**Hand-over note: AC servo motor for feed and pick-and-place axes**

The customer builds axis modules for one large packaging-machine maker, which reopens its prices every year. They need an AC servo motor with position feedback and two leads attached, 20,000 a year. It is a middle-priced product. Cost matters in every piece, and tooling may be spread over the volume.

**Performance**
- 400 W: 1.27 N m continuous at 3,000 rpm, 3.8 N m peak, 5,000 rpm top speed.
- Their drive gives three phases at 220 V, 2.8 A continuous and 8.4 A peak.
- The drive reads 2,500 lines, an index and U, V, W signals, and supplies 5 V at 150 mA.
- Rotor inertia at most 0.5 kg cm².
- Shaft load 245 N radial at mid-length and 74 N axial inward, for 20,000 hours at 3,000 rpm.

**Fit**
- 60 mm square face, pilot 50 h7 and 3 mm high, four M5 screws on a 70 mm circle at the corners, put in from the motor's side.
- Shaft 14 h6, ending 30 mm from the face. Couplings cover the outer 25 mm. Key 5 x 5 x 20, end thread M4, 15 mm deep.
- At most 150 mm behind the face and 1.8 kg.
- Lead exits on one side only, at most 17 mm above the body, cables excepted.

**Surroundings**
- Air at 40 °C, motor on a metal plate 250 mm square.
- Dust and water spray: IP65 for the body. IP54 is enough at the shaft. The plugs sit inside the machine's covers.

**Leads and service**
- Each lead at least 300 mm long, ending in the machine's 4.14 mm pitch plugs: 4-way for power with protective earth, 15-way for signals.
- A tug on a lead must not reach its joints.
- Their fitters want to change a lead without dismantling the motor, and the feedback unit without disturbing the motor's bearings.
- Rating data and safety signs must be visible.

# The design

**What the axis asks**

Rated power is 1.27 N m × 314 rad/s = 399 W. The radial load acts 15 mm in front of the face. With bearing centres 9 and 92.5 mm behind it, the front bearing carries 245 × 107.5 / 83.5 = 315 N and the rear one 70 N. Peak torque, heat in a closed 60 mm body and the small height for the leads decide most of the rest.

**1. Torque inside a 60 mm square: rare-earth magnets on the rotor**

The stator is 54 mm outside, 32 mm in the bore and 50 mm long. The rotor is 31 mm across, which leaves a 0.5 mm gap. Rated torque needs 1.27 / (2π × 0.0155² × 0.05) = 17 kPa of shear at the rotor's surface, a moderate value. Ferrite magnets are cheaper, but have about a third of the remanence. They would need a stack of roughly 150 mm, the whole length allowed. I use twenty NdFeB arcs in two rows of ten.

At 5,000 rpm a 4 g magnet pulls outward with 0.004 × 0.0139 × 524² = 15 N. Epoxy holds it, and a 0.2 mm glass band backs that up. Magnets, core, shaft and bearing rings add up to about 0.35 kg cm².

**2. Twelve coils in one-piece sheets**

Twelve slots and ten poles allow one short coil on each tooth. Separate tooth segments would pack more copper, but they mean twelve joints around a 0.5 mm gap. One-piece sheets keep the bore whole. The price is a 1.8 mm lane left free in each slot for a 1.3 mm winding needle.

Each coil has 84 turns of 0.375 mm copper wire. Each phase has two coils in series and two such branches in parallel, so a wire carries 1.4 A, or 12.7 A/mm². I estimate 0.48 N m/A warm. That gives 1.34 N m at 2.8 A, and 4.0 N m at 8.4 A before saturation. Back-EMF at 5,000 rpm is 0.48 / √3 × 524 = 145 V, below the drive's 220 V.

**3. Getting the heat out**

At 3.3 ohm between lines, the copper loses 3 × 2.8² × 1.65 = 39 W cold, and about 54 W hot. Filled epoxy (0.8 W/mK) closes around the coils and touches the housing, because air around the end turns would insulate them. The stack is 0.09 mm larger than the housing's bore. Aluminium outgrows it by about 0.05 mm at 100 °C, and the bore may be 0.015 mm large. The 0.025 mm left keeps the joint tight if the sheets' tolerance, still to be set, stays within it.

**4. An extruded housing between cast ends**

A cast pot would lean by 2 mm a side over 81 mm at 1.5° draft, and would still need boring. An extrusion has no draft, and its outside needs machining only for the window and holes under the hood. Its corners are cut back to a 60 mm circle, which clears the heads of the M5 mounting screws. Flange, housing, shield band and cover take 11 + 81 + 3.5 + 39.5 = 135 mm.

**5. Two sets of screws, so the encoder comes out alone**

Four long screws could hold shield and cover together, but taking off the cover would then free the rear bearing. I use two sets on the same 62 mm circle. One set ties the flange and the rear shield to the housing. The other passes through cover and shield. Peak torque puts only 3.8 / (4 × 0.031) = 31 N on each front M3 screw.

**6. Holding the shaft**

- **Front:** 15 mm is the next bearing bore above the 14 mm shaft, so a 6202 sits there. A shoulder and a circlip hold each of its rings. At a rating of about 7.6 kN, 315 N gives roughly 80,000 hours of fatigue life at 3,000 rpm. With the 74 N axial load as well, 0.56 × 315 + 2.3 × 74 = 347 N still gives nearly 60,000.
- **Rear:** a 6200 floats under a wave spring with 40 N. Its 30 mm outside passes the 32 mm stator bore, so the rotor goes in with this bearing on.
- **Shaft:** C45. Bending stress is highest at the 14.4 mm undercut under the front bearing's rear edge: 5.6 N m / 294 mm³ = 19 MPa. Tripled for the notch, and with peak torque's 6.5 MPa of shear tripled too, it comes to 66 MPa; C45 endures about 250.

**7. An encoder that follows run-out but cannot turn**

The bought encoder has its own bearings and sits on the shaft's 8 mm tail. Bolted rigidly to the shield, its bearings would fight the motor's. A 0.3 mm spring-steel bracket carries it on two pairs of arms 0.8 mm wide, a quarter turn apart. Slots give ±5° for setting it to the magnets.

**8. Leads instead of sockets on the body**

Sockets for the customer's plugs on the body would let a lead simply unplug. But the 15-way plug with its latch is 19.9 mm high, over the 17 mm allowed. So both cables enter through low plastic housings on the top flat and end in free plugs. Inside, each has a small latching plug that goes in from above through a window. A crimped ferrule with a 12 x 7.6 mm flange sits in a slot and takes pull, push and twist. The earth core ends under a screw on bare metal of the housing.

The power socket rides on the stack, whose height varies by up to one 0.5 mm sheet. Its window is therefore 5.2 mm wide for a 3.6 mm plug, and a relief in the shield leaves 0.8 mm.

**9. Keeping spray out**

Three spigots carry O-rings of 1 mm cord in a 0.76 mm gap, a 24 % squeeze. Moulded seals combine gasket and cable grommet. Plastic feet stop the screws from crushing them. A lip seal closes the shaft.

**Making, at 20,000 a year**

- Flange, shield and cover: A380 die castings with draft and 0.5 mm stock on turned faces. Seats, joint faces and threads stay free of paint.
- Housing: 6063-T6 extrusion, sawn, bored, milled, drilled and tapped.
- Stator and rotor sheets: 0.5 mm electrical steel. One die cuts the rotor's sheet from the stator's bore, then stacks and bonds both packs.
- Shaft: turned, knurled under the core, milled for the key, hardened under the seal, ground.
- Insulators, outlet and hood: injection-moulded PA6-GF30, in V0 grade near the winding's connections.
- Seals: moulded NBR. Flat gasket and labels: die-cut. Bracket: stamped.
- Bought: bearings (2RS C3), encoder, magnets, circlips, lip seal, O-rings, screws, plugs and cable harnesses.

**Assembly**

1. Line the slots, peg on the insulators, wind, and solder on the connection board.
2. Shrink the heated housing over the stator and pot it.
3. Press the core on the shaft, add magnets, band and rear bearing, and balance.
4. Fit the front bearing and its circlip to the flange, then the rotor, the shaft's circlip, the lip seal and the key. Slide this into the housing and screw it down.
5. Add the wave spring and the rear shield.
6. Mount and phase the encoder, then fit the cover.
7. Plug in both harnesses from above and close outlet and hood.
8. Fit the labels and test.

A lead changes by opening its lid or hood. The encoder comes out after its plug and the cover, with the shield still screwed down.

**Check against the brief**

| Target | Verdict |
|---|---|
| 1.27 N m at 3,000 rpm | To be tested; 1.34 estimated |
| 3.8 N m peak | To be tested; saturation leaves little margin. A field calculation must come first, and a longer stack if it falls short |
| 5,000 rpm on 220 V | Back-EMF leaves room, 145 V; to be tested under load |
| Feedback signals and supply | Met by the encoder ordered, once the order also names the index and ten poles |
| Inertia 0.5 kg cm² | Met, about 0.35 |
| Shaft loads | Met for strength, 66 MPa at the notch against about 250; axial play is open, see below |
| 20,000 hours | Met for bearing fatigue; grease and lip seal to be tested |
| Face, shaft, key, thread | Met: pilot 50 h7 x 3, four 5.5 mm holes on 70, shaft 14 h6 over the outer 26 of its 30 mm, key 5 x 5 x 20, M4 x 15 |
| 150 mm long | Met, 135.2 with the label |
| Exits 17 mm high, one side | Met, 14.7 |
| 1.8 kg | Estimated at 1.4 to 1.5; to be weighed |
| 40 °C air, continuous | To be tested |
| IP65 body, IP54 shaft | To be tested |
| Leads 300 mm, plugs, earth | Met, about 0.4 and 0.5 m |
| Strain relief | To be tested |
| Lead and encoder service | Met |
| Rating data and signs | Labels placed on top and at the rear; still to be printed |
| Cost | Not costed; prices for pieces and tooling are still needed |

Three weak spots remain.
- The encoder may reach 98 to 104 °C against its 105 °C rating. That comes from a short, closed body and stays open: a safe margin takes an encoder with a higher rating, or less heat from the winding.
- The winding needle's lane costs copper space, so the current density is high. The winding's temperature on the 250 mm plate must be worked out against class F before release; 14.8 mm of length is left for a longer stack.
- An inward push above the 40 N preload lets the shaft shift by the circlips' play, about 0.2 mm, plus bearing clearance. The brief's 74 N does so: a spring above 74 N, or shims against the play, must go in.

design.py (build123d, millimetres) builds the pieces and their assembly, and ends with product, the parts list, where each made piece names the folder of its shop programs. Its other words: bodies: what moves as one, the first standing still; joins: how the copies of a body hold; joints: a tree, each at 0 in the pose drawn; flexible: thin and springy; cables: drawn only; order: each copy with the way it comes from, and how far; show: about six seconds of the product at work; stands: false if it is held, hung or bolted down; mounted: what a wall, door or bench holds; in_place: wound, tied or threaded where it sits; yearly: how many are made in a year; spec: the ratings, loads, sizes and flows of such a product; drives: what moves each axis; tolerances: datums, sizes and fits that matter, by piece. Part 1 of 3:

FILE: design.py
"""AC servo motor: 60 mm frame, 400 W, 1.27 N m at 3,000 rpm, 220 V, 12 slots and 10 poles, no brake.

The motor's axis lies along y. Pieces that stand about it are built with z along the axis,
pointing backward, and y up; a "depth" or a name ending in _AT is measured behind the mounting face.
"""
from functools import cache
from math import asin, cos, degrees, radians, sin, sqrt, tan

from build123d import *


# --- Body
FRAME = 60
AXIS_Z = FRAME / 2
FLAT = 39                       # each side, between the corner grooves
EDGE_R, GROOVE_R = 2, 1
FLANGE_L, HOUSING_L, BAND_T, COVER_L = 11, 81, 3.5, 39.5
HOUSING_AT = FLANGE_L
SHIELD_AT = HOUSING_AT + HOUSING_L
COVER_AT = SHIELD_AT + BAND_T
BODY_L = COVER_AT + COVER_L
SCREW_PCD = 62                  # two pinwheels of four M3 screws
TIE_ANGLE, COVER_ANGLE = 60, 30
STOCK = 0.5                     # on the machined faces of the die castings
CAST_DRAFT, CORE_DRAFT, MOULD_DRAFT = 1.5, 3, 1     # walls that look upright lean by these
CAST_R = 0.8                    # inside corners of the castings
LEAD_IN = 0.5

# --- Screws: tap drill, clearance hole and pitch by size; head and key of ISO 4762 and ISO 7045
TAP_DRILL = {2.5: 2.05, 3: 2.5, 4: 3.3}
CLEAR = {2.5: 2.9, 3: 3.4}
PITCH = {2.5: 0.45, 3: 0.5, 4: 0.7}
CAP_HEAD = {2.5: (4.5, 2.5, 2), 3: (5.5, 3, 2.5)}
PAN_HEAD = {2.5: (5, 2.1), 3: (5.6, 2.4)}
DRILL_POINT = 140
WASHER_D, WASHER_BORE, WASHER_T = 5.6, 3.1, 1       # DIN 7980, M3
TIE_TAP, TIE_DRILL = 8.5, 10.5                      # depths in the housing

# --- Spigots and their O-rings
SPIGOT_D, REAR_SPIGOT_D, SPIGOT_L, SPIGOT_PLAY = 53, 55, 4, 0.03
CORD, RING_GROOVE_W, RING_GROOVE_DEPTH, RING_GROOVE_AT = 1, 1.5, 0.76, 1.2      # floor h8: a cord of 1 +-0.08 is squeezed 12 to 30 %

# --- Bearings, circlips and lip seal
FRONT_BORE, FRONT_OD, FRONT_W, FRONT_AT = 15, 35, 11, 3.5       # 6202
REAR_BORE, REAR_OD, REAR_W, REAR_AT = 10, 30, 9, 88             # 6200
RING_T, RING_GAP, BALL_R, RACE_DEPTH = 3.2, 0.2, 2.4, 0.9       # the balls are drawn as a ring
SEAT_PRESS, FRONT_PLAY, REAR_PLAY = 0.01, 0.01, 0.02
BORE_CLIP_D, BORE_CLIP_T, BORE_CLIP_SLOT = 37, 1.5, 1.6         # DIN 472, 35
SHAFT_CLIP_D, SHAFT_CLIP_T, SHAFT_CLIP_SLOT = 14.3, 1, 1.1      # DIN 471, 15
SEAL_OD, SEAL_W, SEAL_STOP_D = 28, 5, 25                        # DIN 3760, 15 x 28 x 5
WAVE_OD, WAVE_ID, WAVE_T, WAVE_ROOM, WAVE_PRESS = 29.4, 24, 0.3, 1.5, 0.2

# --- Front flange: the usual 60 mm servo face, pilot 50 h7, four holes on a circle of 70
PLATE_T, PLATE_R, BLEND_R = 7, 4.5, 0.7                         # the blend leaves room for the head of an M5 cap screw
PILOT_D, PILOT_H = 50, 3
MOUNT_PCD, MOUNT_D = 70, 5.5
NOTCH_W, NOTCH_DEPTH = 7, 6
FRONT_HUB_D, FRONT_HUB_END = 40.6, 17.6
SPIGOT_WALL, MOAT_FLOOR = 2.3, 5
LOBE_CORE_PCD, LOBE_CORE_D, LOBE_CORE_FLOOR = 60.6, 4.4, 2.5
POCKET_PCD, POCKET_W, POCKET_ARC, POCKET_FLOOR = 39, 5, 56, 0.5

# --- Stator: one-piece laminations, needle-wound, and potted in the housing
SLOTS, STATOR_OD, STATOR_BORE = 12, 54, 32
STATOR_FIT = 0.09                                               # the housing outgrows the stack by 0.05 at 100 C
SHEET_T, SHEETS, STACK_AT = 0.5, 100, 24
STACK_L = SHEETS * SHEET_T                                      # packs are stacked to this height, within one sheet
STACK_END = STACK_AT + STACK_L
HALF_PITCH = 180 / SLOTS
TOOTH_W, TIP_T, TIP_ROOT, YOKE_IN, SLOT_R, SLOT_FLOOR_R = 3.8, 0.6, 17.05, 24.4, 0.5, 3
NEEDLE_LANE = 1.8                                               # free from the bore to the slot's floor, for a needle of 1.3
PEG_PCD, PEG_D, PEG_HOLE, PEG_L, PEGS = 51.2, 1, 1.2, 1.5, 3
LINER_T, LINER_ROOM = 0.2, 0.25
SLOT_MOUTH = NEEDLE_LANE + 2 * LINER_ROOM                       # the liner runs under the tooth tips and out through the mouth
LINER_LAP, LINER_REBATE = 2.2, 2.3                              # it reaches into both insulators: 2.4 of creepage before potting
INSULATOR_OD, SADDLE_T, SADDLE_R, WALL_H, POST_H, POST_D = 52.6, 2.8, 0.4, 6.2, 7.2, 1.6
CHEEK_T, CHEEK_H = 1.1, 4.6
PIN_HOLE, PIN_D, PIN_L, PIN_SUNK, PIN_OUT, PIN_SIDE = 0.8, 0.81, 5.5, 2.9, 25.15, 2.6     # the pin's knurled foot is drawn plain
TURNS, COPPER_D, WIRE_D = 84, 0.375, 0.42       # 69 % fill, 0.48 N m/A warm, 3.3 ohm between lines; a coil is drawn as one body
BOARD_OD, BOARD_ID, BOARD_T, BOARD_HOLE = 53, 33, 1.2, 1.1
BOARD_AT = STACK_END + POST_H
BOARD_END = BOARD_AT + BOARD_T
POT_AT, POT_STEP_AT, POT_STEP_D, POT_COVER = 16.3, 18, 42, 1.4  # the resin steps back at the flange's hub, and covers the board
RELIEF_W, RELIEF_DEPTH = 2.5, 0.4                               # at the stack's shoulder
EXTRUDED_BORE = 52

# --- Rotor and shaft, whose end is that of the 60 mm frame
POLES, CORE_OD, CORE_BORE, CORE_PRESS = 10, 25, 16, 0.05        # the knurl under the core is drawn plain
NUB_W, NUB_H, CORE_HOLE_D, CORE_HOLE_PCD, CORE_HOLES = 0.75, 0.6, 2, 20.5, 5
MAGNET_T, MAGNET_ARC, MAGNET_ROWS, GLUE = 2.8, 32, 2, 0.05
BAND_WRAP = 0.2
ROTOR_D = CORE_OD + 2 * (MAGNET_T + BAND_WRAP)
SHAFT_D, SHAFT_OUT, SHAFT_USE = 14, 30, 26                      # 14 h6
COLLAR_D, NECK_D, TAIL_D, TAIL_PLAY = 19.5, 14, 8, 0.02
KEY_W, KEY_L, KEY_DEPTH, KEY_FROM_TIP = 5, 20, 3, 2.5           # DIN 6885 A
KEYWAY_W = 4.97                                                 # amid 5 P9, the standard's tight fit
TIP_TAP, TIP_DRILL, TAIL_TAP, TAIL_DRILL = 15, 18, 8.5, 10.5
TIP_CENTRE_D, TAIL_CENTRE_D = 5.5, 4.5                          # 60 degree centres, DIN 332 D
UNDERCUT_W, UNDERCUT_DEPTH = 2, 0.3

# --- Rear shield and encoder
WEB_T, REAR_HUB_D, HUB_FLOOR_T, HUB_HOLE = 3, 35, 2, 16
BOSS_D, BOSS_OUT, BOSS_TOP, BOSS_TAP, BOSS_DRILL = 6.5, 21.7, 11.5, 5.5, 7.5
BRACKET_T, BRACKET_OD, BRACKET_ID, BRACKET_R, PHASING = 0.3, 50, 15.5, 0.3, 10
ARM_W, SLIT_W, PAD_D, PAD_ARM_L = 0.8, 1, 6.2, 27               # the bracket's two arms across, which carry the encoder
EAR_W, EAR_NECK, EAR_ARM_OUT, EAR_ARM_L = 10, 5, 17.6, 26       # and its two upright arms, which hang on the shield
ENCODER_D, ENCODER_L, ENCODER_PAD, ENCODER_PCD, ENCODER_TAP = 37, 26.5, 1.5, 29, 6
HUB_D, HUB_L, HUB_SOCKET, HUB_WEB = 12, 23.4, 14, 5
BRACKET_AT = SHIELD_AT + BOSS_TOP
ENCODER_AT = BRACKET_AT + BRACKET_T
SHAFT_END = ENCODER_AT + HUB_SOCKET

# --- Inner plugs, which go in from above once the body is shut; x across, y up from the axis
SOCKET_WALL, SOCKET_PLAY, SOCKET_KEY, BARB_H, BARB_W, BARB_L = 0.7, 0.05, 0.9, 0.4, 3, 1.5
HEADER_PLUG = (10, 2.9, 6.5, 7)                                 # the nose's width, thickness and length, and the grip's length
HEADER_X, HEADER_IN, HEADER_MOUTH, HEADER_FEET, HEADER_PITCH = -1.5, 16.4, 25.4, 0.8, 3
HEADER_AT = BOARD_END + HEADER_FEET + SOCKET_WALL + SOCKET_PLAY + HEADER_PLUG[1] / 2
LEAD_UP, LEAD_STAGGER, LEAD_W, LEAD_HOLE = 17.9, 3.1, 0.64, 1.1 # the header's pins; staggered, their pads are 2.6 apart
CONTACT_D, CONTACT_L = 1.7, 9                                   # the plug's crimp contacts
HEADER_WINDOW_L, HEADER_WINDOW_W, HEADER_WINDOW_R, EDGE_BREAK = 12, 5.2, 1.6, 0.3      # the header rides on the pack, so it moves with the pack's height
HEADER_RELIEF_W, HEADER_RELIEF_DEPTH = 17, 0.4                  # in the rear shield
SIGNAL_PLUG = (9.4, 3.4, 5, 6.5)
SIGNAL_AT, SIGNAL_IN, SIGNAL_MOUTH = 123.5, 16, 22.5
SIGNAL_WINDOW_L, SIGNAL_WINDOW_W, SIGNAL_WINDOW_R = 15, 7, 2.2  # the plug passes at both ends of the phasing slots

# --- Earth screw on the housing, under the hood
EARTH_X, EARTH_AT, LUG_TURN = 9, 85.55, 140
LUG_T, LUG_NECK, LUG_BARREL_L, LUG_BARREL_R, LUG_LIFT = 0.8, 4, 4, 1.3, 30

# --- Encoder cover
COVER_DRAFT, COVER_EDGE_R, NOTCH_RIM_R = 0.75, 1.2, 0.8
COVER_END_T, COVER_ROOM_D = 2.5, 52.4
HEAD_ROOM_W, HEAD_ROOM_DEPTH = 6.4, 4.5                         # for the heads of both pinwheels
RIB_W, RIB_H, RIB_IN, RIB_UP, RIB_FROM = 8, 6, 8.8, 21, 11.5    # two ribs keep the outlet's holes blind
OUTLET_TAP, OUTLET_DRILL = 5.2, 6

# --- Encoder outlet: y from the kink of its seam, z from the underside of its base
CABLE_D = 6
OUTLET_AT, OUTLET_SEAT_Z = 114, 59.2
GASKET_T, GASKET_FITTED, GASKET_RIM = 1, 0.8, 0.4               # nitrile, 50 Shore A
OUTLET_Z = OUTLET_SEAT_Z + GASKET_FITTED
OUTLET_W, OUTLET_REAR, OUTLET_FRONT, OUTLET_R, OUTLET_CORNER = 31.4, -16.3, 10, 2, 2.5
OUTLET_H, BASE_H, SEAM_GAP, SEAM_SEAL_T, SEAM_ANGLE = 11, 4.6, 0.9, 1.2, 25
SEAM_Z = BASE_H + SEAM_GAP / 2
OUTLET_SCREW_X, OUTLET_SCREW_YS, OUTLET_SCREW_Z, OUTLET_BORE_D = 11.8, (-12, 3), 8.8, 5.4
OUTLET_WALL, LID_T, RAMP_W, RAMP_L = 2.4, 2, 14.8, 7
OUTLET_ROOM_W, LID_ROOM_W, OUTLET_BAY_L, LID_BAY_L = 15.6, 14, 7, 5.8
FOOT_D, FOOT_PLAY, CORNER_CORE_L, CORNER_CORE_W, CORNER_CORE_H = 5.2, 0.2, 4, 2, 3.6
FOOT_HOLE = FOOT_D + FOOT_PLAY
WINDOW_W, WINDOW_REAR, WINDOW_FRONT = 14.4, -13.5, 5
GROMMET_WALL, GROMMET_D, GROMMET_SQUEEZE, GROMMET_FROM, GROMMET_TO = 3.5, 8.4, 0.4, 5.5, 11.5
GROMMET_BORE = CABLE_D - 0.4                                    # it grips the thinnest jacket, 5.8

# --- Cable anchors: a ferrule is crimped on each jacket, and its oblong flange sits in a slot against pull, push and twist
FERRULE_W, FERRULE_H, FERRULE_T, FERRULE_L, FERRULE_WALL, FERRULE_PLAY = 12, 7.6, 0.8, 3.5, 0.5, 0.15
CRIMP_D = CABLE_D - 0.8                                         # in the ferrule's bead and the backshell's ribs
CRADLE_Y, ANCHOR_RIB = 2.4, 1.5

# --- Power hood: z from its underside
HOOD_AT, HOOD_W, HOOD_L, HOOD_H, HOOD_KNEE = 78.5, 28, 24, 13.2, 5.2
HOOD_Z = FRAME + GASKET_FITTED
HOOD_TOP_W, HOOD_TOP_L, HOOD_WALL, HOOD_KNEE_R = 17.6, 16.5, 1.8, 4
HOOD_SCREW_X, HOOD_SCREW_Y, HOOD_SCREW_Z, HOOD_POCKET_W, HOOD_POCKET_L = 10.5, 0.5, 3.4, 5, 6.8
HOOD_CABLE_Z, TAB_W, TAB_LIP, TAB_LIP_T = 5.7, 9.2, 0.8, 1
HOOD_BOSS_WALL = 1

# --- Labels, left blank
LABEL_T, NAMEPLATE_W, NAMEPLATE_L, NAMEPLATE_AT = 0.2, 31, 42, 34
WARNING_W, WARNING_FOOT, WARNING_ROUND, WARNING_UP = 36, -11.5, 15, 5.5

# --- Plugs: mini universal type, 4.14 pitch
PLUG_PITCH, SILO_W, SILO_L, PLUG_BODY_L, PLUG_RIM = 4.14, 3.7, 10, 14, 1.9
PLUG_COLLAR, PLUG_COLLAR_L, PLUG_PLAY = 0.6, 1.5, 0.3           # the backshell closes over the collar
ENCODER_WAYS = (5, 3)
POWER_WAYS = (2, 2)
SHELL_W, SHELL_H, SHELL_NECK_W, SHELL_NECK_H, SHELL_STEP, SHELL_GRIP = 26, 20, 22, 13, 8, 3
SHELL_SCREW_X, SHELL_SCREW_Y, SHELL_SEAT, SHELL_RIBS_APART = 19.5, 7, 3.8, 4
SHELL_GROOVES = (0.2, 0.4, 0.6, 0.8)                            # how far down the slope
ENCODER_PLUG_PLACE, ENCODER_PLUG_TURN, ENCODER_PLUG_ROLL = (-149.8, -99.4, 12.5), 33.5, 12
POWER_PLUG_PLACE, POWER_PLUG_TURN, POWER_PLUG_DIP = (-28, -58, 69), -36, 35


# --- Sketches and features that several pieces share
STANDING = (Align.CENTER, Align.CENTER, Align.MIN)


def polar(radius, angle):
    return radius * cos(radians(angle)), radius * sin(radians(angle))


def pinwheel(angle):
    return [polar(SCREW_PCD / 2, angle + 90 * k) for k in range(4)]


def outline(corners, plane=Plane.XY):
    """A polygon through (x, y) or (x, y, radius) corners."""
    with BuildSketch(plane) as sketch:
        Polygon(*[c[:2] for c in corners], align=None)
        for x, y, radius in (c for c in corners if len(c) == 3):
            fillet(sketch.vertices().sort_by_distance((x, y, 0))[0], radius)
    return sketch.sketch


def half_section(points):
    """The (radius, z) section of something round."""
    return outline(points, Plane.XZ)


def body_corners():
    """The section of the whole body: a square with a groove along each corner."""
    side, wall = FRAME / 2, FLAT / 2
    floor = side * sqrt(2) - wall
    quarter = [(side, wall, EDGE_R), (floor, wall, GROOVE_R), (wall, floor, GROOVE_R), (wall, side, EDGE_R)]
    return [(x * c - y * s, x * s + y * c, r) for c, s in ((1, 0), (0, 1), (-1, 0), (0, -1)) for x, y, r in quarter]


def spigot_line(d, root, way):
    """A spigot's outside from its root to its tip, with the O-ring groove and the lead-in."""
    r, floor = (d - SPIGOT_PLAY) / 2, d / 2 - RING_GROOVE_DEPTH
    near, far = RING_GROOVE_AT, RING_GROOVE_AT + RING_GROOVE_W
    line = [(r, 0), (r, near), (floor, near), (floor, far), (r, far), (r, SPIGOT_L - LEAD_IN), (r - LEAD_IN, SPIGOT_L)]
    return [(x, root + way * z) for x, z in line]


def blind_thread(size, tapped, drilled):
    """The section of a blind tapped hole that goes down from z = 0."""
    core = TAP_DRILL[size] / 2
    point = core / tan(radians(DRILL_POINT / 2))
    return [(0, 0), (size / 2, 0), (size / 2, -tapped), (core, -tapped), (core, -drilled), (0, -drilled - point)]


def thread_bore(size, tapped, drilled):
    with BuildPart() as bore:
        revolve(half_section(blind_thread(size, tapped, drilled)), Axis.Z)
    return bore.part


def slope(angle, length):
    return length * tan(radians(angle))


# --- Front flange
def flange_casting():
    front, back = -PILOT_H - STOCK, FRONT_HUB_END + STOCK
    root, tip = FLANGE_L + STOCK, FLANGE_L + SPIGOT_L + STOCK
    pilot, spigot, hub = PILOT_D / 2 + STOCK, SPIGOT_D / 2 + STOCK, FRONT_HUB_D / 2
    moat = SPIGOT_D / 2 - SPIGOT_WALL
    seal, stop, seat = SEAL_OD / 2 - STOCK, SEAL_STOP_D / 2 - STOCK, FRONT_OD / 2 - STOCK
    seal_floor, seat_floor = SEAL_W - PILOT_H - STOCK, FRONT_AT + STOCK
    with BuildPart() as casting:
        # the band blends into the ears at the end of each groove
        extrude(outline(body_corners(), Plane.XY.offset(PLATE_T)), root - PLATE_T, dir=(0, 0, 1), taper=CAST_DRAFT)
        with BuildSketch(Plane.XY.offset(PLATE_T)):
            Circle(FRAME)
        extrude(amount=-1)
        fillet(casting.faces().filter_by(Axis.Z).sort_by(Axis.Z)[1].inner_wires()[0].edges(), BLEND_R)
        with BuildSketch(Plane.XY.offset(PLATE_T)) as plate:
            RectangleRounded(FRAME, FRAME, PLATE_R)
        extrude(amount=root - PLATE_T, taper=CAST_DRAFT, mode=Mode.INTERSECT)
        extrude(plate.sketch, -PLATE_T - STOCK, taper=CAST_DRAFT)
        # pilot, spigot and bearing hub
        revolve(half_section([(0, front), (pilot - 0.1, front), (pilot + 0.1, -STOCK), (pilot, root), (spigot + 0.1, root),
                              (spigot - 0.1, tip), (hub + 1, tip), (hub + 1, back), (0, back)]), Axis.Z)
        # the moat round the hub keeps the walls even
        revolve(half_section([(hub, back), (hub + slope(CORE_DRAFT, back - MOAT_FLOOR), MOAT_FLOOR, CAST_R),
                              (moat - slope(CORE_DRAFT, tip - MOAT_FLOOR), MOAT_FLOOR, CAST_R),
                              (moat + slope(CORE_DRAFT, back - tip), back)]), Axis.Z, mode=Mode.SUBTRACT)
        # cored bore
        revolve(half_section([(0, front), (seal + 0.2, front), (seal - 0.2, seal_floor, CAST_R), (stop + 0.1, seal_floor), (stop - 0.1, seat_floor),
                              (seat - 0.3, seat_floor, CAST_R), (seat + 0.3, back), (0, back)]), Axis.Z, mode=Mode.SUBTRACT)
        # pockets in the pilot
        with BuildSketch(Plane.XY.offset(front)):
            with PolarLocations(0, 4):
                SlotArc(Edge.make_circle(POCKET_PCD / 2, start_angle=-POCKET_ARC / 2, end_angle=POCKET_ARC / 2), POCKET_W)
        extrude(amount=POCKET_FLOOR - front, taper=2 * CORE_DRAFT, mode=Mode.SUBTRACT)
        # the four lobes without a screw are cored out from behind, and the mounting holes from the front
        with BuildSketch(Plane.XY.offset(root)):
            with PolarLocations(LOBE_CORE_PCD / 2, 4, start_angle=COVER_ANGLE + 1):
                Circle(LOBE_CORE_D / 2)
        extrude(amount=LOBE_CORE_FLOOR - root, taper=CORE_DRAFT, mode=Mode.SUBTRACT)
        with BuildSketch(Plane.XY.offset(-STOCK)):
            with PolarLocations(MOUNT_PCD / 2, 4, start_angle=45):
                Circle(MOUNT_D / 2 - 0.3)
        extrude(amount=PLATE_T + STOCK, taper=CORE_DRAFT, mode=Mode.SUBTRACT)
        # notches for the screw heads, open to the flats
        with BuildSketch(Plane.XY.offset(NOTCH_DEPTH)):
            for k, place in enumerate(pinwheel(TIE_ANGLE)):
                with Locations(Location(place, 90 * k + 90)):
                    with Locations((NOTCH_W / 2, 0)):
                        SlotCenterToCenter(NOTCH_W, NOTCH_W)
        extrude(amount=-NOTCH_DEPTH - 2 * STOCK, taper=-CORE_DRAFT, mode=Mode.SUBTRACT)
    return casting.part


@cache
def make_front_flange():
    pilot, seal, seat = PILOT_D / 2, SEAL_OD / 2, (FRONT_OD + FRONT_PLAY) / 2
    seal_floor, clip = SEAL_W - PILOT_H, FRONT_AT + FRONT_W
    moat, far = FRONT_HUB_D / 2 + 2, FRAME
    casting = flange_casting()
    with BuildPart() as flange:
        add(casting)
        # turned: mounting face, pilot, seal and bearing seats, circlip groove, spigot
        revolve(half_section([
            (seal + LEAD_IN, -PILOT_H), (pilot - LEAD_IN, -PILOT_H), (pilot, LEAD_IN - PILOT_H), (pilot, 0), (far, 0),
            (far, FLANGE_L), *spigot_line(SPIGOT_D, FLANGE_L, 1), (moat, FLANGE_L + SPIGOT_L), (moat, FRONT_HUB_END),
            (seat + LEAD_IN, FRONT_HUB_END), (seat, FRONT_HUB_END - LEAD_IN), (seat, clip + BORE_CLIP_SLOT),
            (BORE_CLIP_D / 2, clip + BORE_CLIP_SLOT), (BORE_CLIP_D / 2, clip), (seat, clip), (seat, FRONT_AT),
            (SEAL_STOP_D / 2, FRONT_AT), (SEAL_STOP_D / 2, seal_floor), (seal, seal_floor), (seal, LEAD_IN - PILOT_H)]),
            Axis.Z, mode=Mode.INTERSECT)
        with PolarLocations(MOUNT_PCD / 2, 4, start_angle=45):
            Hole(MOUNT_D / 2)
        with Locations(*pinwheel(TIE_ANGLE)):
            Hole(CLEAR[3] / 2)
    return flange.part


# --- Stator housing
def housing_bore():
    """The bore from the rear end to the front end, as (radius, z): rear spigot seat, stator seat, shoulder, front spigot seat."""
    rear, stator, front = REAR_SPIGOT_D / 2, STATOR_OD / 2, SPIGOT_D / 2
    shoulder, step = STACK_AT - HOUSING_AT, STACK_END - HOUSING_AT
    ramp = (rear - stator) / tan(radians(15))
    return [(rear + LEAD_IN, HOUSING_L), (rear, HOUSING_L - 2 * LEAD_IN), (rear, step + ramp), (stator, step),
            (stator, shoulder + RELIEF_W + 1), (stator + RELIEF_DEPTH, shoulder + RELIEF_W - 1), (stator + RELIEF_DEPTH, shoulder),
            (front, shoulder), (front, 2 * LEAD_IN), (front + LEAD_IN, 0)]


HOOD_HOLES = [(side * HOOD_SCREW_X, HOOD_AT - HOOD_SCREW_Y - HOUSING_AT) for side in (-1, 1)]


@cache
def make_stator_housing():
    tapped = thread_bore(3, TIE_TAP, TIE_DRILL)
    top = Plane((0, FRAME / 2, 0), x_dir=(-1, 0, 0), z_dir=(0, 1, 0))
    with BuildPart() as housing:
        extrude(outline(body_corners()), HOUSING_L, dir=(0, 0, 1))
        revolve(half_section([(0, HOUSING_L), *housing_bore(), (0, 0)]), Axis.Z, mode=Mode.SUBTRACT)
        with Locations(*[(x, y, HOUSING_L) for x, y in pinwheel(TIE_ANGLE) + pinwheel(COVER_ANGLE)]):
            add(tapped, mode=Mode.SUBTRACT)
        with Locations(*pinwheel(TIE_ANGLE)):
            add(tapped, rotation=(180, 0, 0), mode=Mode.SUBTRACT)
        # under the hood: the window for the winding's plug, and tapped holes for the hood and the earth screw
        with BuildSketch(top):
            with Locations((-HEADER_X, HEADER_AT - HOUSING_AT)):
                RectangleRounded(HEADER_WINDOW_L, HEADER_WINDOW_W, HEADER_WINDOW_R)
        extrude(amount=-FRAME / 4, mode=Mode.SUBTRACT)
        chamfer(housing.faces().sort_by(Axis.Y)[-1].inner_wires()[0].edges(), EDGE_BREAK)
        with BuildSketch(top):
            with Locations(*HOOD_HOLES):
                Circle(2.5 / 2)
            with Locations((-EARTH_X, EARTH_AT - HOUSING_AT)):
                Circle(3 / 2)
        extrude(amount=-FRAME / 4, mode=Mode.SUBTRACT)
    return housing.part


# --- Rear shield: z = 0 where it meets the housing
POCKET_END = REAR_AT + REAR_W + WAVE_ROOM - SHIELD_AT
HUB_END = POCKET_END + HUB_FLOOR_T
BOSS_PLACES = [(-BOSS_OUT, 0), (BOSS_OUT, 0)]


def shield_casting():
    front, back = -SPIGOT_L - STOCK, BAND_T + SPIGOT_L
    big, small, hub = REAR_SPIGOT_D / 2 + STOCK, SPIGOT_D / 2 + STOCK, REAR_HUB_D / 2
    big_in, small_in = REAR_SPIGOT_D / 2 - SPIGOT_WALL, SPIGOT_D / 2 - SPIGOT_WALL
    web, seat, lean = BAND_T - WEB_T, REAR_OD / 2 - STOCK, slope(CORE_DRAFT, SPIGOT_L + 2 * STOCK)
    flank = [(HEADER_RELIEF_W / 2 + lean, front - SPIGOT_L), (HEADER_RELIEF_W / 2, HEADER_RELIEF_DEPTH - SPIGOT_L, CAST_R)]
    relief = outline(flank + [(-x, *rest) for x, *rest in flank[::-1]], Plane.XZ)
    with BuildPart() as casting:
        extrude(outline(body_corners(), Plane.XY.offset(-STOCK)), BAND_T + 2 * STOCK, dir=(0, 0, 1), taper=CAST_DRAFT)
        with BuildSketch(Plane.XY.offset(-STOCK)):
            Circle(big_in + 1)
        extrude(amount=BAND_T + 2 * STOCK, mode=Mode.SUBTRACT)
        # both spigots, the web and the bearing hub
        revolve(half_section([
            (seat + 0.2, front), (hub, front), (hub + lean, web, CAST_R), (big_in - lean, web, CAST_R), (big_in, front), (big - 0.1, front),
            (big + 0.1, -STOCK), (small + 0.1, BAND_T + STOCK), (small - 0.1, back), (small_in, back), (small_in - lean, BAND_T, CAST_R),
            (hub + lean, BAND_T, CAST_R), (hub, HUB_END, 1), (HUB_HOLE / 2 + 0.2, HUB_END), (HUB_HOLE / 2, POCKET_END - STOCK),
            (seat - 0.3, POCKET_END - STOCK, CAST_R)]), Axis.Z)
        # a relief across the noses of hub and spigot clears the winding's header, either way up
        extrude(relief, FRAME / 2, both=True, mode=Mode.SUBTRACT)
        # bosses for the encoder's bracket
        with BuildSketch(Plane.XY.offset(BOSS_TOP + STOCK)):
            with PolarLocations(BOSS_OUT - 1, 2):
                SlotCenterToCenter(2, BOSS_D)
        extrude(amount=BAND_T - BOSS_TOP - STOCK - 1, taper=-CORE_DRAFT)
    return casting.part


@cache
def make_rear_shield():
    seat, far, rim = (REAR_OD + REAR_PLAY) / 2, FRAME, (SPIGOT_D - SPIGOT_PLAY) / 2 - LEAD_IN
    casting, tapped = shield_casting(), thread_bore(2.5, BOSS_TAP, BOSS_DRILL)
    with BuildPart() as shield:
        add(casting)
        # turned: both faces and spigots, the bearing pocket and the tops of the bosses
        revolve(half_section([
            (0, POCKET_END), (seat, POCKET_END), (seat, LEAD_IN - SPIGOT_L), (seat + LEAD_IN, -SPIGOT_L),
            *spigot_line(REAR_SPIGOT_D, 0, -1)[::-1], (far, 0), (far, BAND_T), *spigot_line(SPIGOT_D, BAND_T, 1),
            (rim, BOSS_TOP), (0, BOSS_TOP)]), Axis.Z, mode=Mode.INTERSECT)
        with Locations(*pinwheel(TIE_ANGLE), *pinwheel(COVER_ANGLE)):
            Hole(CLEAR[3] / 2)
        with Locations(*[(x, y, BOSS_TOP) for x, y in BOSS_PLACES]):
            add(tapped, mode=Mode.SUBTRACT)
    return shield.part


# --- Encoder cover: z = 0 at its mouth
OUTLET_SCREWS = [(side * OUTLET_SCREW_X, y) for y in OUTLET_SCREW_YS for side in (-1, 1)]
SEAT_W, SEAT_REAR, SEAT_FRONT, SEAT_R = OUTLET_W + 1.4, OUTLET_REAR - 0.7, OUTLET_FRONT + 0.7, 2.2
COVER_SEAT_L = SPIGOT_L + 1


def head_rooms(angle, z):
    """Room for the four heads of a pinwheel, open to the flat and to the groove."""
    with BuildSketch(Plane.XY.offset(z)) as rooms:
        for k, place in enumerate(pinwheel(angle)):
            with Locations(Location(place, 90 * k)), Locations((HEAD_ROOM_W / 2, HEAD_ROOM_W / 2)):
                RectangleRounded(2 * HEAD_ROOM_W, 2 * HEAD_ROOM_W, HEAD_ROOM_W / 2)
    return rooms.sketch


def cover_casting():
    room, floor = COVER_ROOM_D / 2, COVER_L - COVER_END_T
    # notches for the cover screws, with rounded rims
    with BuildPart() as notches:
        extrude(head_rooms(COVER_ANGLE, COVER_L - HEAD_ROOM_DEPTH), HEAD_ROOM_DEPTH + 0.5, taper=-CORE_DRAFT)
        with BuildSketch(Plane.XY.offset(COVER_L)):
            Circle(FRAME)
        extrude(amount=1)
        fillet(notches.edges(Select.NEW), NOTCH_RIM_R)
    with BuildPart() as casting:
        extrude(outline(body_corners(), Plane.XY.offset(-STOCK)), COVER_L + STOCK, dir=(0, 0, 1), taper=COVER_DRAFT)
        fillet(casting.edges().group_by(Axis.Z)[-1], COVER_EDGE_R)
        revolve(half_section([(0, -STOCK), (room, -STOCK), (room - slope(CAST_DRAFT, floor + STOCK), floor, 2), (0, floor)]),
                Axis.Z, mode=Mode.SUBTRACT)
        with BuildSketch(Plane.XY.offset(RIB_FROM)):
            with Locations((0, RIB_UP + RIB_H / 2)), GridLocations(2 * RIB_IN + RIB_W, 0, 2, 1):
                RectangleRounded(RIB_W, RIB_H, CAST_R)
        extrude(amount=floor - RIB_FROM, taper=-CAST_DRAFT)
        add(notches.part, mode=Mode.SUBTRACT)
    return casting.part


@cache
def make_encoder_cover():
    seat, casting, tapped = SPIGOT_D / 2, cover_casting(), thread_bore(2.5, OUTLET_TAP, OUTLET_DRILL)
    top = Plane((0, OUTLET_SEAT_Z - AXIS_Z, OUTLET_AT - COVER_AT), x_dir=(1, 0, 0), z_dir=(0, 1, 0))
    with BuildPart() as cover:
        add(casting)
        # turned: the mouth and the seat for the shield's spigot
        revolve(half_section([(0, -1), (FRAME, -1), (FRAME, 0), (seat + LEAD_IN, 0), (seat, 2 * LEAD_IN), (seat, COVER_SEAT_L), (0, COVER_SEAT_L)]),
                Axis.Z, mode=Mode.SUBTRACT)
        # reliefs for the heads of the tie screws
        extrude(head_rooms(TIE_ANGLE, 0), HEAD_ROOM_DEPTH, mode=Mode.SUBTRACT)
        with Locations(*pinwheel(COVER_ANGLE)):
            Hole(CLEAR[3] / 2)
        # level seat for the outlet, its tapped holes and the window for the encoder's plug
        with BuildSketch(top):
            with Locations((0, (SEAT_REAR + SEAT_FRONT) / 2)):
                RectangleRounded(SEAT_W, SEAT_FRONT - SEAT_REAR, SEAT_R)
        extrude(amount=1, mode=Mode.SUBTRACT)
        with Locations(top), Locations(*OUTLET_SCREWS):
            add(tapped, mode=Mode.SUBTRACT)
        with BuildSketch(top):
            with Locations((0, OUTLET_AT - SIGNAL_AT)):
                RectangleRounded(SIGNAL_WINDOW_L, SIGNAL_WINDOW_W, SIGNAL_WINDOW_R)
        extrude(amount=-FRAME / 4, mode=Mode.SUBTRACT)
        chamfer(cover.edges(Select.LAST).group_by(Axis.Y)[-1], EDGE_BREAK)
    return cover.part


# --- Shaft: z = 0 at the mounting face
def undercut(r, shoulder, way):
    """The relief where a seat of radius r meets its shoulder, from the shoulder on."""
    return [(r - UNDERCUT_DEPTH, shoulder), (r - UNDERCUT_DEPTH, shoulder + way * UNDERCUT_W / 2), (r, shoulder + way * UNDERCUT_W)]


def shaft_front(stock=0):
    """The outside from the tip to the collar, as (radius, z); stock lies on the ground seats."""
    out, seat, collar = SHAFT_D / 2 + stock, (FRONT_BORE + SEAT_PRESS) / 2 + stock, FRONT_AT + FRONT_W
    relief = undercut((FRONT_BORE + SEAT_PRESS) / 2, collar, -1)
    return [(out - LEAD_IN - stock, -SHAFT_OUT), (out, LEAD_IN + stock - SHAFT_OUT), (out, SHAFT_USE - SHAFT_OUT), (seat, SHAFT_USE - SHAFT_OUT + 1),
            (seat, relief[2][1]), relief[1], relief[0], (COLLAR_D / 2 - 0.3, collar), (COLLAR_D / 2, collar + 0.3)]


def shaft_rear(stock=0):
    """The outside from the tail to the collar, as (radius, z); stock lies on the ground seats."""
    tail, seat, neck, core = (TAIL_D - TAIL_PLAY) / 2, (REAR_BORE + SEAT_PRESS) / 2, NECK_D / 2, (CORE_BORE + CORE_PRESS) / 2
    seat_end, core_end = REAR_AT + REAR_W + 1, STACK_END + 2
    line = [(tail - LEAD_IN, SHAFT_END), (tail + stock, SHAFT_END - LEAD_IN - stock)]
    for r, extra, shoulder, next_r in ((tail, stock, seat_end, seat + stock), (seat, stock, REAR_AT, neck)):
        relief = undercut(r, shoulder, 1)
        line += [(r + extra, relief[2][1]), relief[1], relief[0], (next_r - 0.3, shoulder), (next_r, shoulder - 0.3)]
    return line + [(neck, core_end + 1), (core, core_end - 1), *undercut(core, STACK_AT, 1)[::-1], (COLLAR_D / 2, STACK_AT)]


KEY_AT = KEY_FROM_TIP + KEY_L / 2 - SHAFT_OUT


@cache
def make_shaft():
    tip, tail = thread_bore(4, TIP_TAP, TIP_DRILL), thread_bore(3, TAIL_TAP, TAIL_DRILL)
    groove, cone = FRONT_AT - SHAFT_CLIP_SLOT, tan(radians(60)) / 2
    with BuildPart() as shaft:
        revolve(half_section([(0, TIP_CENTRE_D * cone - SHAFT_OUT), (TIP_CENTRE_D / 2, -SHAFT_OUT), *shaft_front(), *shaft_rear()[::-1],
                              (TAIL_CENTRE_D / 2, SHAFT_END), (0, SHAFT_END - TAIL_CENTRE_D * cone)]), Axis.Z)
        revolve(half_section([(SHAFT_CLIP_D / 2, groove), (COLLAR_D, groove), (COLLAR_D, FRONT_AT), (SHAFT_CLIP_D / 2, FRONT_AT)]),
                Axis.Z, mode=Mode.SUBTRACT)
        with Locations((0, 0, -SHAFT_OUT)):
            add(tip, rotation=(180, 0, 0), mode=Mode.SUBTRACT)
        with Locations((0, 0, SHAFT_END)):
            add(tail, mode=Mode.SUBTRACT)
        with BuildSketch(Plane((0, SHAFT_D / 2 - KEY_DEPTH, KEY_AT), x_dir=(0, 0, 1), z_dir=(0, 1, 0))):
            SlotOverall(KEY_L, KEYWAY_W)
        extrude(amount=KEY_W, mode=Mode.SUBTRACT)
    return shaft.part


# --- Stator and rotor
def from_tooth(u, v):
    """A point u out along a tooth and v beside it, seen from the slot next to that tooth, which lies along x."""
    c, s = cos(radians(HALF_PITCH)), sin(radians(HALF_PITCH))
    return u * c + v * s, v * c - u * s


def slot_corners(tips=True):
    """One slot along x, from its mouth in the bore, between teeth with or without their tips."""
    mouth, side, start = SLOT_MOUTH / 2, TOOTH_W / 2, STATOR_BORE / 2 - 1
    lip = sqrt((STATOR_BORE / 2 + TIP_T) ** 2 - mouth ** 2)
    tip = [(start, -mouth), (lip, -mouth), (*from_tooth(TIP_ROOT, side), SLOT_R)] if tips else [from_tooth(start, side)]
    half = [*tip, (*from_tooth(YOKE_IN, side), SLOT_R)]
    return [*half, (YOKE_IN / cos(radians(HALF_PITCH)), 0, SLOT_FLOOR_R), *[(x, -y, *r) for x, y, *r in half[::-1]]]


def slot_inside(room):
    """The slot with its walls drawn in by room."""
    slot = outline(slot_corners())
    with BuildSketch() as inside:
        add(slot)
        offset(amount=-room)
    return inside.sketch


PEG_PLACES = [polar(PEG_PCD / 2, 90 + 360 * k / PEGS) for k in range(PEGS)]


@cache
def make_stator_lamination():
    slot = outline(slot_corners())
    with BuildPart() as lamination:
        with BuildSketch():
            Circle((STATOR_OD + STATOR_FIT) / 2)
            Circle(STATOR_BORE / 2, mode=Mode.SUBTRACT)
            with PolarLocations(0, SLOTS, start_angle=HALF_PITCH):
                add(slot, mode=Mode.SUBTRACT)
            with Locations(*PEG_PLACES):
                Circle(PEG_HOLE / 2, mode=Mode.SUBTRACT)
        extrude(amount=SHEET_T)
    return lamination.part


@cache
def make_slot_liner():
    """It lines the whole slot, from the bore round to the bore."""
    off = (LINER_ROOM - LINER_T) / 2
    outer, inner = slot_inside(off), slot_inside(off + LINER_T)
    with BuildPart() as liner:
        with BuildSketch():
            add(outer)
            add(inner, mode=Mode.SUBTRACT)
            Circle(STATOR_BORE / 2, mode=Mode.SUBTRACT)
        extrude(amount=STACK_L + 2 * LINER_LAP)
    return liner.part


def lane_edge(u):
    """How far beside its tooth's middle a coil may reach, u out from the axis."""
    return slope(HALF_PITCH, u) - NEEDLE_LANE / 2 / cos(radians(HALF_PITCH))


COIL_IN, COIL_OUT, COIL_CORE = TIP_ROOT + LINER_ROOM, YOKE_IN - LINER_ROOM, TOOTH_W / 2 + LINER_ROOM
CHEEK_IN = COIL_IN - CHEEK_T
CHEEK_CORNERS = [(u, side * lane_edge(u)) for u, side in ((CHEEK_IN, -1), (COIL_IN, -1), (COIL_IN, 1), (CHEEK_IN, 1))]
POST_PLACES = [polar(PIN_OUT, HALF_PITCH * (4 * k + 2)) for k in range(SLOTS // 2)]
PIN_PLACES = [(Rot(0, 0, 2 * HALF_PITCH * k) * Pos(PIN_OUT, side * PIN_SIDE)).position for k in range(SLOTS) for side in (-1, 1)]


@cache
def make_end_insulator():
    """z = 0 on the stack."""
    slot, cheek = outline(slot_corners(tips=False)), outline(CHEEK_CORNERS, Plane.XY.offset(LINER_REBATE))
    flank = [(COIL_CORE, LINER_REBATE), (COIL_CORE, SADDLE_T, SADDLE_R)]
    saddle = outline(flank + [(-y, *rest) for y, *rest in flank[::-1]], Plane.YZ.offset(COIL_IN - CHEEK_T / 2))
    with BuildPart() as tooth:
        extrude(saddle, COIL_OUT - CHEEK_IN, dir=(1, 0, 0))
        extrude(cheek, CHEEK_H - LINER_REBATE, dir=(0, 0, 1))
    with BuildPart() as insulator:
        with BuildSketch():
            Circle(INSULATOR_OD / 2)
        extrude(amount=WALL_H, taper=MOULD_DRAFT)
        # the foot has the stack's slots without their tips, in which the liners end; wall, saddles and cheeks overhang them
        with BuildSketch():
            RegularPolygon(CHEEK_IN, SLOTS, major_radius=False, rotation=HALF_PITCH)
            with PolarLocations(0, SLOTS, start_angle=HALF_PITCH):
                add(slot)
        extrude(amount=LINER_REBATE, mode=Mode.SUBTRACT)
        with BuildSketch(Plane.XY.offset(LINER_REBATE)):
            RegularPolygon(COIL_OUT, SLOTS, major_radius=False, rotation=HALF_PITCH)
        extrude(amount=WALL_H, taper=-MOULD_DRAFT, mode=Mode.SUBTRACT)
        with PolarLocations(0, SLOTS):
            add(tooth.part)
        # posts that carry the board, sockets for the pins, pegs that go into the stack
        with BuildSketch(Plane.XY.offset(WALL_H)):
            with Locations(*POST_PLACES):
                Circle(POST_D / 2)
        extrude(amount=POST_H - WALL_H, taper=MOULD_DRAFT)
        with Locations(*[(p.X, p.Y, WALL_H) for p in PIN_PLACES]):
            Cylinder(PIN_HOLE / 2, PIN_SUNK, align=(Align.CENTER, Align.CENTER, Align.MAX), mode=Mode.SUBTRACT)
        with BuildSketch():
            with Locations(*PEG_PLACES):
                Circle(PEG_D / 2)
        extrude(amount=-PEG_L, taper=MOULD_DRAFT)
    return insulator.part


def coil_outside():
    """The turns on the tooth along x, up to the needle's lane; z = 0 amid the stack."""
    with BuildPart() as outside:
        for u in (COIL_IN, COIL_OUT):
            build = lane_edge(u) - COIL_CORE
            with BuildSketch(Plane.YZ.offset(u)):
                RectangleRounded(2 * lane_edge(u), STACK_L + 2 * (SADDLE_T + build), SADDLE_R + build)
        loft()
    return outside.part


def coil_wraps():
    """Both ends of the wire, which cross the wall and are wrapped round their pins; z = 0 on the wall."""
    with BuildPart() as wraps:
        with BuildSketch():
            with Locations((PIN_OUT, -PIN_SIDE), (PIN_OUT, PIN_SIDE)):
                Rectangle(PIN_OUT - COIL_OUT + WIRE_D, WIRE_D, align=(Align.MAX, Align.CENTER))
                Circle(PIN_D / 2 + WIRE_D)
                Circle(PIN_D / 2, mode=Mode.SUBTRACT)
        extrude(amount=WIRE_D)
        with Locations((COIL_OUT - WIRE_D, -PIN_SIDE), (COIL_OUT - WIRE_D, PIN_SIDE)):
            Box(WIRE_D, WIRE_D, WIRE_D, align=(Align.MIN, Align.CENTER, Align.MAX))
    return wraps.part


@cache
def make_coil():
    outside, wraps = coil_outside(), coil_wraps()
    with BuildPart() as coil:
        add(outside)
        with BuildSketch(Plane.YZ):
            RectangleRounded(2 * COIL_CORE, STACK_L + 2 * SADDLE_T, SADDLE_R)
        extrude(amount=STATOR_OD, mode=Mode.SUBTRACT)
        with Locations((0, 0, STACK_L / 2 + WALL_H)):
            add(wraps)
    return coil.part


HEADER_WAYS = [-HEADER_PITCH, 0, HEADER_PITCH]      # W, V, U
LEAD_PLACES = [(HEADER_X + x, LEAD_UP + (0 if x else LEAD_STAGGER)) for x in HEADER_WAYS]


@cache
def make_connection_board():
    with BuildPart() as board:
        with BuildSketch():
            Circle(BOARD_OD / 2)
            Circle(BOARD_ID / 2, mode=Mode.SUBTRACT)
            with Locations(*PIN_PLACES):
                Circle(BOARD_HOLE / 2, mode=Mode.SUBTRACT)
            with Locations(*LEAD_PLACES):
                Circle(LEAD_HOLE / 2, mode=Mode.SUBTRACT)
        extrude(amount=BOARD_T)
    return board.part


@cache
def make_stator_potting():
    """Cast in the housing round a mandrel, under vacuum; z = 0 at the mounting face."""
    # the resin that soaks between the turns and behind the liners isn't drawn
    bore, front, rear, step = STATOR_BORE / 2, SPIGOT_D / 2, REAR_SPIGOT_D / 2, POT_STEP_D / 2
    front_end, rear_start, back = STACK_AT - LINER_REBATE, STACK_END + LINER_REBATE, BOARD_END + POT_COVER
    turns, slot, cheek, header = coil_outside(), slot_inside(LINER_ROOM), outline(CHEEK_CORNERS), [make_winding_header(), *header_pins()]
    beside = [from_tooth(u, v) for u, v in ((COIL_IN, 0), (STATOR_OD, 0), (STATOR_OD, lane_edge(STATOR_OD)), (COIL_IN, lane_edge(COIL_IN)))]
    coil_sides = [outline(beside), outline([(x, -y) for x, y in beside[::-1]])]
    with BuildSketch() as wedge:
        add(slot)
        Circle(bore, mode=Mode.SUBTRACT)
        add(coil_sides, mode=Mode.SUBTRACT)
    with BuildPart() as potting:
        # a cap over the end turns at each end, in touch with the housing
        revolve(half_section([(bore, POT_STEP_AT), (step, POT_STEP_AT), (step + 1, POT_AT), (front, POT_AT), (front, front_end), (bore, front_end)]), Axis.Z)
        revolve(half_section([(bore, rear_start), (rear, rear_start), (rear, back), (bore, back)]), Axis.Z)
        # what it closes round: the insulators' walls, cheeks and posts, the coils, the board, the pins and their wraps
        with BuildSketch(Plane.XY.offset(STACK_AT - WALL_H)):
            Circle(INSULATOR_OD / 2)
            RegularPolygon(COIL_OUT - WIRE_D / 4, SLOTS, major_radius=False, rotation=HALF_PITCH, mode=Mode.SUBTRACT)
        extrude(amount=STACK_L + 2 * WALL_H, mode=Mode.SUBTRACT)
        with BuildSketch(Plane.XY.offset(STACK_AT - CHEEK_H)):
            with PolarLocations(0, SLOTS):
                add(cheek)
        extrude(amount=STACK_L + 2 * CHEEK_H, mode=Mode.SUBTRACT)
        with Locations((0, 0, STACK_AT + STACK_L / 2)), PolarLocations(0, SLOTS):
            add(turns, mode=Mode.SUBTRACT)
        with BuildSketch(Plane.XY.offset(STACK_AT - POST_H)):
            with Locations(*POST_PLACES):
                Circle(POST_D / 2)
        extrude(amount=STACK_L + 2 * POST_H, mode=Mode.SUBTRACT)
        with BuildSketch(Plane.XY.offset(BOARD_AT)):
            Circle(BOARD_OD / 2)
            Circle(BOARD_ID / 2, mode=Mode.SUBTRACT)
        extrude(amount=BOARD_T, mode=Mode.SUBTRACT)
        with BuildSketch(Plane.XY.offset(STACK_END + WALL_H - WIRE_D)):
            with PolarLocations(0, SLOTS), Locations((PIN_OUT - WIRE_D, -PIN_SIDE), (PIN_OUT - WIRE_D, PIN_SIDE)):
                Rectangle(PIN_D + 4 * WIRE_D, PIN_D + 2 * WIRE_D)
        extrude(amount=2 * WIRE_D, mode=Mode.SUBTRACT)
        with BuildSketch(Plane.XY.offset(STACK_END + WALL_H - PIN_SUNK)):
            with Locations(*PIN_PLACES):
                Circle(PIN_D / 2)
        extrude(amount=PIN_L, mode=Mode.SUBTRACT)
        # a core keeps the header and the way to it free
        with Locations((HEADER_X, 0, BOARD_END + HEADER_FEET)):
            Box(HEADER_WINDOW_L, FRAME, POT_COVER, align=(Align.CENTER, Align.MIN, Align.MIN), mode=Mode.SUBTRACT)
        with Locations((0, 0, BOARD_END)):
            add(header, mode=Mode.SUBTRACT)
        # in each slot it closes the mouth like a wedge, and parts the two coils
        with BuildSketch(Plane.XY.offset(front_end)):
            with PolarLocations(0, SLOTS, start_angle=HALF_PITCH):
                add(wedge.sketch)
        extrude(amount=rear_start - front_end)
    return potting.part


@cache
def make_rotor_lamination():
    with BuildPart() as lamination:
        with BuildSketch():
            Circle(CORE_OD / 2)
            with PolarLocations(CORE_OD / 2, POLES, start_angle=180 / POLES):
                Rectangle(2 * NUB_H, NUB_W)             # these space the magnets
            Circle(CORE_BORE / 2, mode=Mode.SUBTRACT)
            with PolarLocations(CORE_HOLE_PCD / 2, CORE_HOLES):
                Circle(CORE_HOLE_D / 2, mode=Mode.SUBTRACT)
        extrude(amount=SHEET_T)
    return lamination.part


MAGNET_L = STACK_L / MAGNET_ROWS


@cache
def make_magnet():
    inner, outer = CORE_OD / 2 + GLUE, CORE_OD / 2 + MAGNET_T
    with BuildPart() as magnet:
        revolve(outline([(inner, 0), (outer, 0), (outer, MAGNET_L), (inner, MAGNET_L)], Plane.XZ.rotated((0, 0, -MAGNET_ARC / 2))), Axis.Z, MAGNET_ARC)
    return magnet.part


def tube(outside, inside, length):
    with BuildPart() as ring:
        with BuildSketch():
            Circle(outside / 2)
            if inside:
                Circle(inside / 2, mode=Mode.SUBTRACT)
        extrude(amount=length)
    return ring.part


def make_magnet_band():
    return tube(ROTOR_D, ROTOR_D - 2 * BAND_WRAP, STACK_L)


def make_terminal_pin():
    return tube(PIN_D, 0, PIN_L)


# --- Inner plugs and their sockets: y = 0 at the socket's mouth, the barb toward +z
def plug_nose(wide, thick, play=0):
    """Two cut corners let it in one way only."""
    x, z = wide / 2 + play, thick / 2 + play
    half = [(x - SOCKET_KEY, -z), (x, SOCKET_KEY - z), (x, z)]
    return outline(half + [(-a, b) for a, b in half[::-1]], Plane.XZ)


def inner_socket(sizes, length):
    wide, thick, nose, _ = sizes
    room, wall = plug_nose(wide, thick, SOCKET_PLAY), SOCKET_WALL + SOCKET_PLAY
    with BuildPart() as socket:
        Box(wide + 2 * wall, length, thick + 2 * wall, align=(Align.CENTER, Align.MAX, Align.CENTER))
        extrude(room, nose, dir=(0, -1, 0), mode=Mode.SUBTRACT)
        with Locations((0, SOCKET_PLAY - nose / 2, 0)):
            Box(BARB_W + 0.4, BARB_L + 0.2, thick + 2 * wall, align=(Align.CENTER, Align.MAX, Align.MIN), mode=Mode.SUBTRACT)
    return socket.part


def inner_plug(sizes):
    """Its barb is ramped both ways, so a firm pull frees it."""
    wide, thick, nose, grip = sizes
    section, barb = plug_nose(wide, thick), across([(-nose / 2, thick / 2), (-nose / 2 - BARB_H, thick / 2 + BARB_H), (-nose / 2 - BARB_L, thick / 2)])
    with BuildPart() as body:
        with BuildSketch(Plane.XZ):
            RectangleRounded(wide, thick + SOCKET_WALL, 0.5)
        extrude(amount=-grip)
        extrude(section, nose - 0.2, dir=(0, -1, 0))
        extrude(barb, BARB_W / 2, both=True)
    return body.part

@cache
def make_header_pin(stagger):
    """Bent from square wire; z = 0 on the board."""
    tail, level = LEAD_UP + stagger, HEADER_AT - BOARD_END
    path = [(tail, LEAD_W / 2 - BOARD_T), (tail, HEADER_FEET / 2), (LEAD_UP, HEADER_FEET / 2), (LEAD_UP, level), (HEADER_MOUTH - 2, level)]
    with BuildPart() as pin:
        for (y0, z0), (y1, z1) in zip(path, path[1:]):
            with Locations((0, (y0 + y1) / 2, (z0 + z1) / 2)):
                Box(LEAD_W, abs(y1 - y0) + LEAD_W, abs(z1 - z0) + LEAD_W)
    return pin.part


def header_pins():
    return [Pos(x, 0) * make_header_pin(y - LEAD_UP) for x, y in LEAD_PLACES]


@cache
def make_winding_header():
    """z = 0 on the board; its feet keep it above the terminal pins' solder joints."""
    socket, pins = inner_socket(HEADER_PLUG, HEADER_MOUTH - HEADER_IN), header_pins()
    with BuildPart() as header:
        with Locations((HEADER_X, HEADER_MOUTH, HEADER_AT - BOARD_END)):
            add(socket)
        with Locations(*LEAD_PLACES):
            Cylinder(LEAD_HOLE, HEADER_FEET, align=STANDING)
        add(pins, mode=Mode.SUBTRACT)
    return header.part


def make_winding_plug():
    body = inner_plug(HEADER_PLUG)
    with BuildPart() as housing:
        add(body)
        with Locations(Plane.XZ), Locations(*[(x, 0) for x in HEADER_WAYS]):
            Hole(CONTACT_D / 2)
    return housing.part


@cache
def make_plug_contact():
    """y = 0 at the socket's mouth, as on the plug."""
    with BuildPart() as contact:
        with BuildSketch(Plane.XZ.offset(HEADER_PLUG[2] - LEAD_IN)):
            Circle(CONTACT_D / 2)
        extrude(amount=-CONTACT_L)
        with BuildSketch(Plane.XZ):
            Rectangle(LEAD_W, LEAD_W)
        extrude(amount=CONTACT_L, mode=Mode.SUBTRACT)
    return contact.part


def make_signal_plug():
    return inner_plug(SIGNAL_PLUG)


# --- Encoder
ENCODER_SCREWS = [(0, -ENCODER_PCD / 2), (0, ENCODER_PCD / 2)]


@cache
def make_encoder_bracket():
    """A stiff frame between two pairs of slender arms, a quarter turn apart: the encoder follows the shaft's run-out, but can't turn."""
    side = EAR_ARM_OUT + ARM_W / 2
    with BuildPart() as bracket:
        with BuildSketch() as plate:
            Rectangle(2 * side, BRACKET_OD)
            with PolarLocations(side, 2):
                Rectangle(SLIT_W, EAR_NECK, align=(Align.MIN, Align.CENTER))
            with PolarLocations(side + SLIT_W, 2):
                Rectangle(EAR_W, EAR_W, align=(Align.MIN, Align.CENTER))
            Circle(BRACKET_OD / 2, mode=Mode.INTERSECT)
            # slits free the arms of the ears, and the encoder's two pads with their arms
            with PolarLocations(side - ARM_W - SLIT_W / 2, 2):
                Rectangle(SLIT_W, EAR_ARM_L, mode=Mode.SUBTRACT)
            with Locations(*ENCODER_SCREWS):
                Rectangle(PAD_ARM_L, ARM_W + 2 * SLIT_W, mode=Mode.SUBTRACT)
                Circle(PAD_D / 2 + SLIT_W, mode=Mode.SUBTRACT)
                Rectangle(PAD_ARM_L, ARM_W)
                Circle(PAD_D / 2)
            fillet(plate.vertices(), BRACKET_R)
            Circle(BRACKET_ID / 2, mode=Mode.SUBTRACT)
            with Locations(*ENCODER_SCREWS):
                Circle(CLEAR[2.5] / 2, mode=Mode.SUBTRACT)
            with Locations(*BOSS_PLACES):
                SlotCenterToCenter(slope(PHASING, BOSS_OUT), CLEAR[2.5], rotation=90, mode=Mode.SUBTRACT)
        extrude(amount=BRACKET_T)
    return bracket.part


def make_encoder_body():
    socket = inner_socket(SIGNAL_PLUG, SIGNAL_MOUTH - SIGNAL_IN)
    with BuildPart() as body:
        with BuildSketch(Plane.XY.offset(ENCODER_PAD)):
            Circle(ENCODER_D / 2)
        extrude(amount=ENCODER_L - ENCODER_PAD)
        chamfer(body.edges().filter_by(GeomType.CIRCLE), LEAD_IN)
        with Locations((0, SIGNAL_MOUTH, SIGNAL_AT - ENCODER_AT)):
            Box(SIGNAL_PLUG[0] + SOCKET_WALL, 2 * SIGNAL_PLUG[2], SIGNAL_PLUG[1] + SOCKET_WALL, mode=Mode.SUBTRACT)
            add(socket)
        with BuildSketch():
            Circle(HUB_D / 2 + 1)
            with Locations(*ENCODER_SCREWS):
                Circle(3)
        extrude(amount=ENCODER_PAD)
        with BuildSketch():
            with Locations(*ENCODER_SCREWS):
                Circle(2.5 / 2)
        extrude(amount=ENCODER_TAP, mode=Mode.SUBTRACT)
        revolve(half_section([(0, 0), (HUB_D / 2 + 0.05, 0), (HUB_D / 2 + 0.05, HUB_L + 0.1), (3.5, HUB_L + 0.1), (3.5, ENCODER_L), (0, ENCODER_L)]),
                Axis.Z, mode=Mode.SUBTRACT)
    return body.part


def make_encoder_hub():
    socket, hole, web = TAIL_D / 2, CLEAR[3] / 2, HUB_SOCKET + HUB_WEB
    with BuildPart() as hub:
        revolve(half_section([(socket + 0.3, 0), (HUB_D / 2, 0), (HUB_D / 2, HUB_L), (3.2, HUB_L), (3.2, web), (hole, web),
                              (hole, HUB_SOCKET), (socket, HUB_SOCKET), (socket, 0.3)]), Axis.Z)
    return hub.part


# --- Encoder outlet
CABLE_WAY = Plane((0, 0, SEAM_Z), x_dir=(1, 0, 0), z_dir=(0, *polar(1, SEAM_ANGLE)))
OUTLET_BAY_Y = sum(OUTLET_SCREW_YS) / 2


def outlet_corners(rim=0):
    side, rear, front = OUTLET_W / 2 + rim, OUTLET_REAR - rim, OUTLET_FRONT + rim
    half = [(side, rear, OUTLET_R + rim), (side, front - OUTLET_CORNER, 1), (side - OUTLET_CORNER, front, 1)]
    return half + [(-x, y, r) for x, y, r in half[::-1]]


def room_corners(width, bay, front=CRADLE_Y):
    """The room in the outlet: a way for the wires, and a bay on each side between the screws."""
    side, wall = width / 2, OUTLET_W / 2 - OUTLET_WALL
    half = [(side, OUTLET_REAR + OUTLET_WALL), (side, OUTLET_BAY_Y - bay / 2), (wall, OUTLET_BAY_Y - bay / 2),
            (wall, OUTLET_BAY_Y + bay / 2), (side, OUTLET_BAY_Y + bay / 2), (side, front)]
    return [(x, y, 1) for x, y in half] + [(-x, y, 1) for x, y in half[::-1]]


def seam_line(off, reach=FRAME / 2):
    """The seam between base and lid from the side, as (y, z): level, then rising with the cable."""
    kink = -off * tan(radians(SEAM_ANGLE / 2))
    return [(-reach, SEAM_Z + off), (kink, SEAM_Z + off), (reach, SEAM_Z + off + slope(SEAM_ANGLE, reach - kink))]


def across(points):
    return outline(points, Plane.YZ)


FLANGE_AT = GROMMET_FROM - FERRULE_PLAY - 0.1      # the front of the ferrule's flange, along the cable


def flange_slot(way):
    """The slot for the leaning flange, open toward the seam: upward in the base (way 1), downward in the lid (-1)."""
    front, rear, edge = FLANGE_AT + FERRULE_PLAY, FLANGE_AT - FERRULE_T - FERRULE_PLAY, FERRULE_H / 2 + FERRULE_PLAY
    square, upright = (rear, front)[::way]
    mouth, floor, corner = (CABLE_WAY.from_local_coords((0, v, s)) for v, s in ((-way * edge, square), (way * edge, square), (way * edge, upright)))
    side = [(mouth.Y, mouth.Z), (floor.Y, floor.Z), (corner.Y, corner.Z), (corner.Y + slope(MOULD_DRAFT, mouth.Z - corner.Z), mouth.Z)]
    with BuildPart() as slot:
        extrude(across(side), FERRULE_W, both=True)
        with BuildSketch(Plane.XY.offset(floor.Z)):
            Rectangle(FERRULE_W + FERRULE_PLAY, FRAME)
        extrude(amount=mouth.Z - floor.Z, taper=-MOULD_DRAFT, mode=Mode.INTERSECT)
    return slot.part
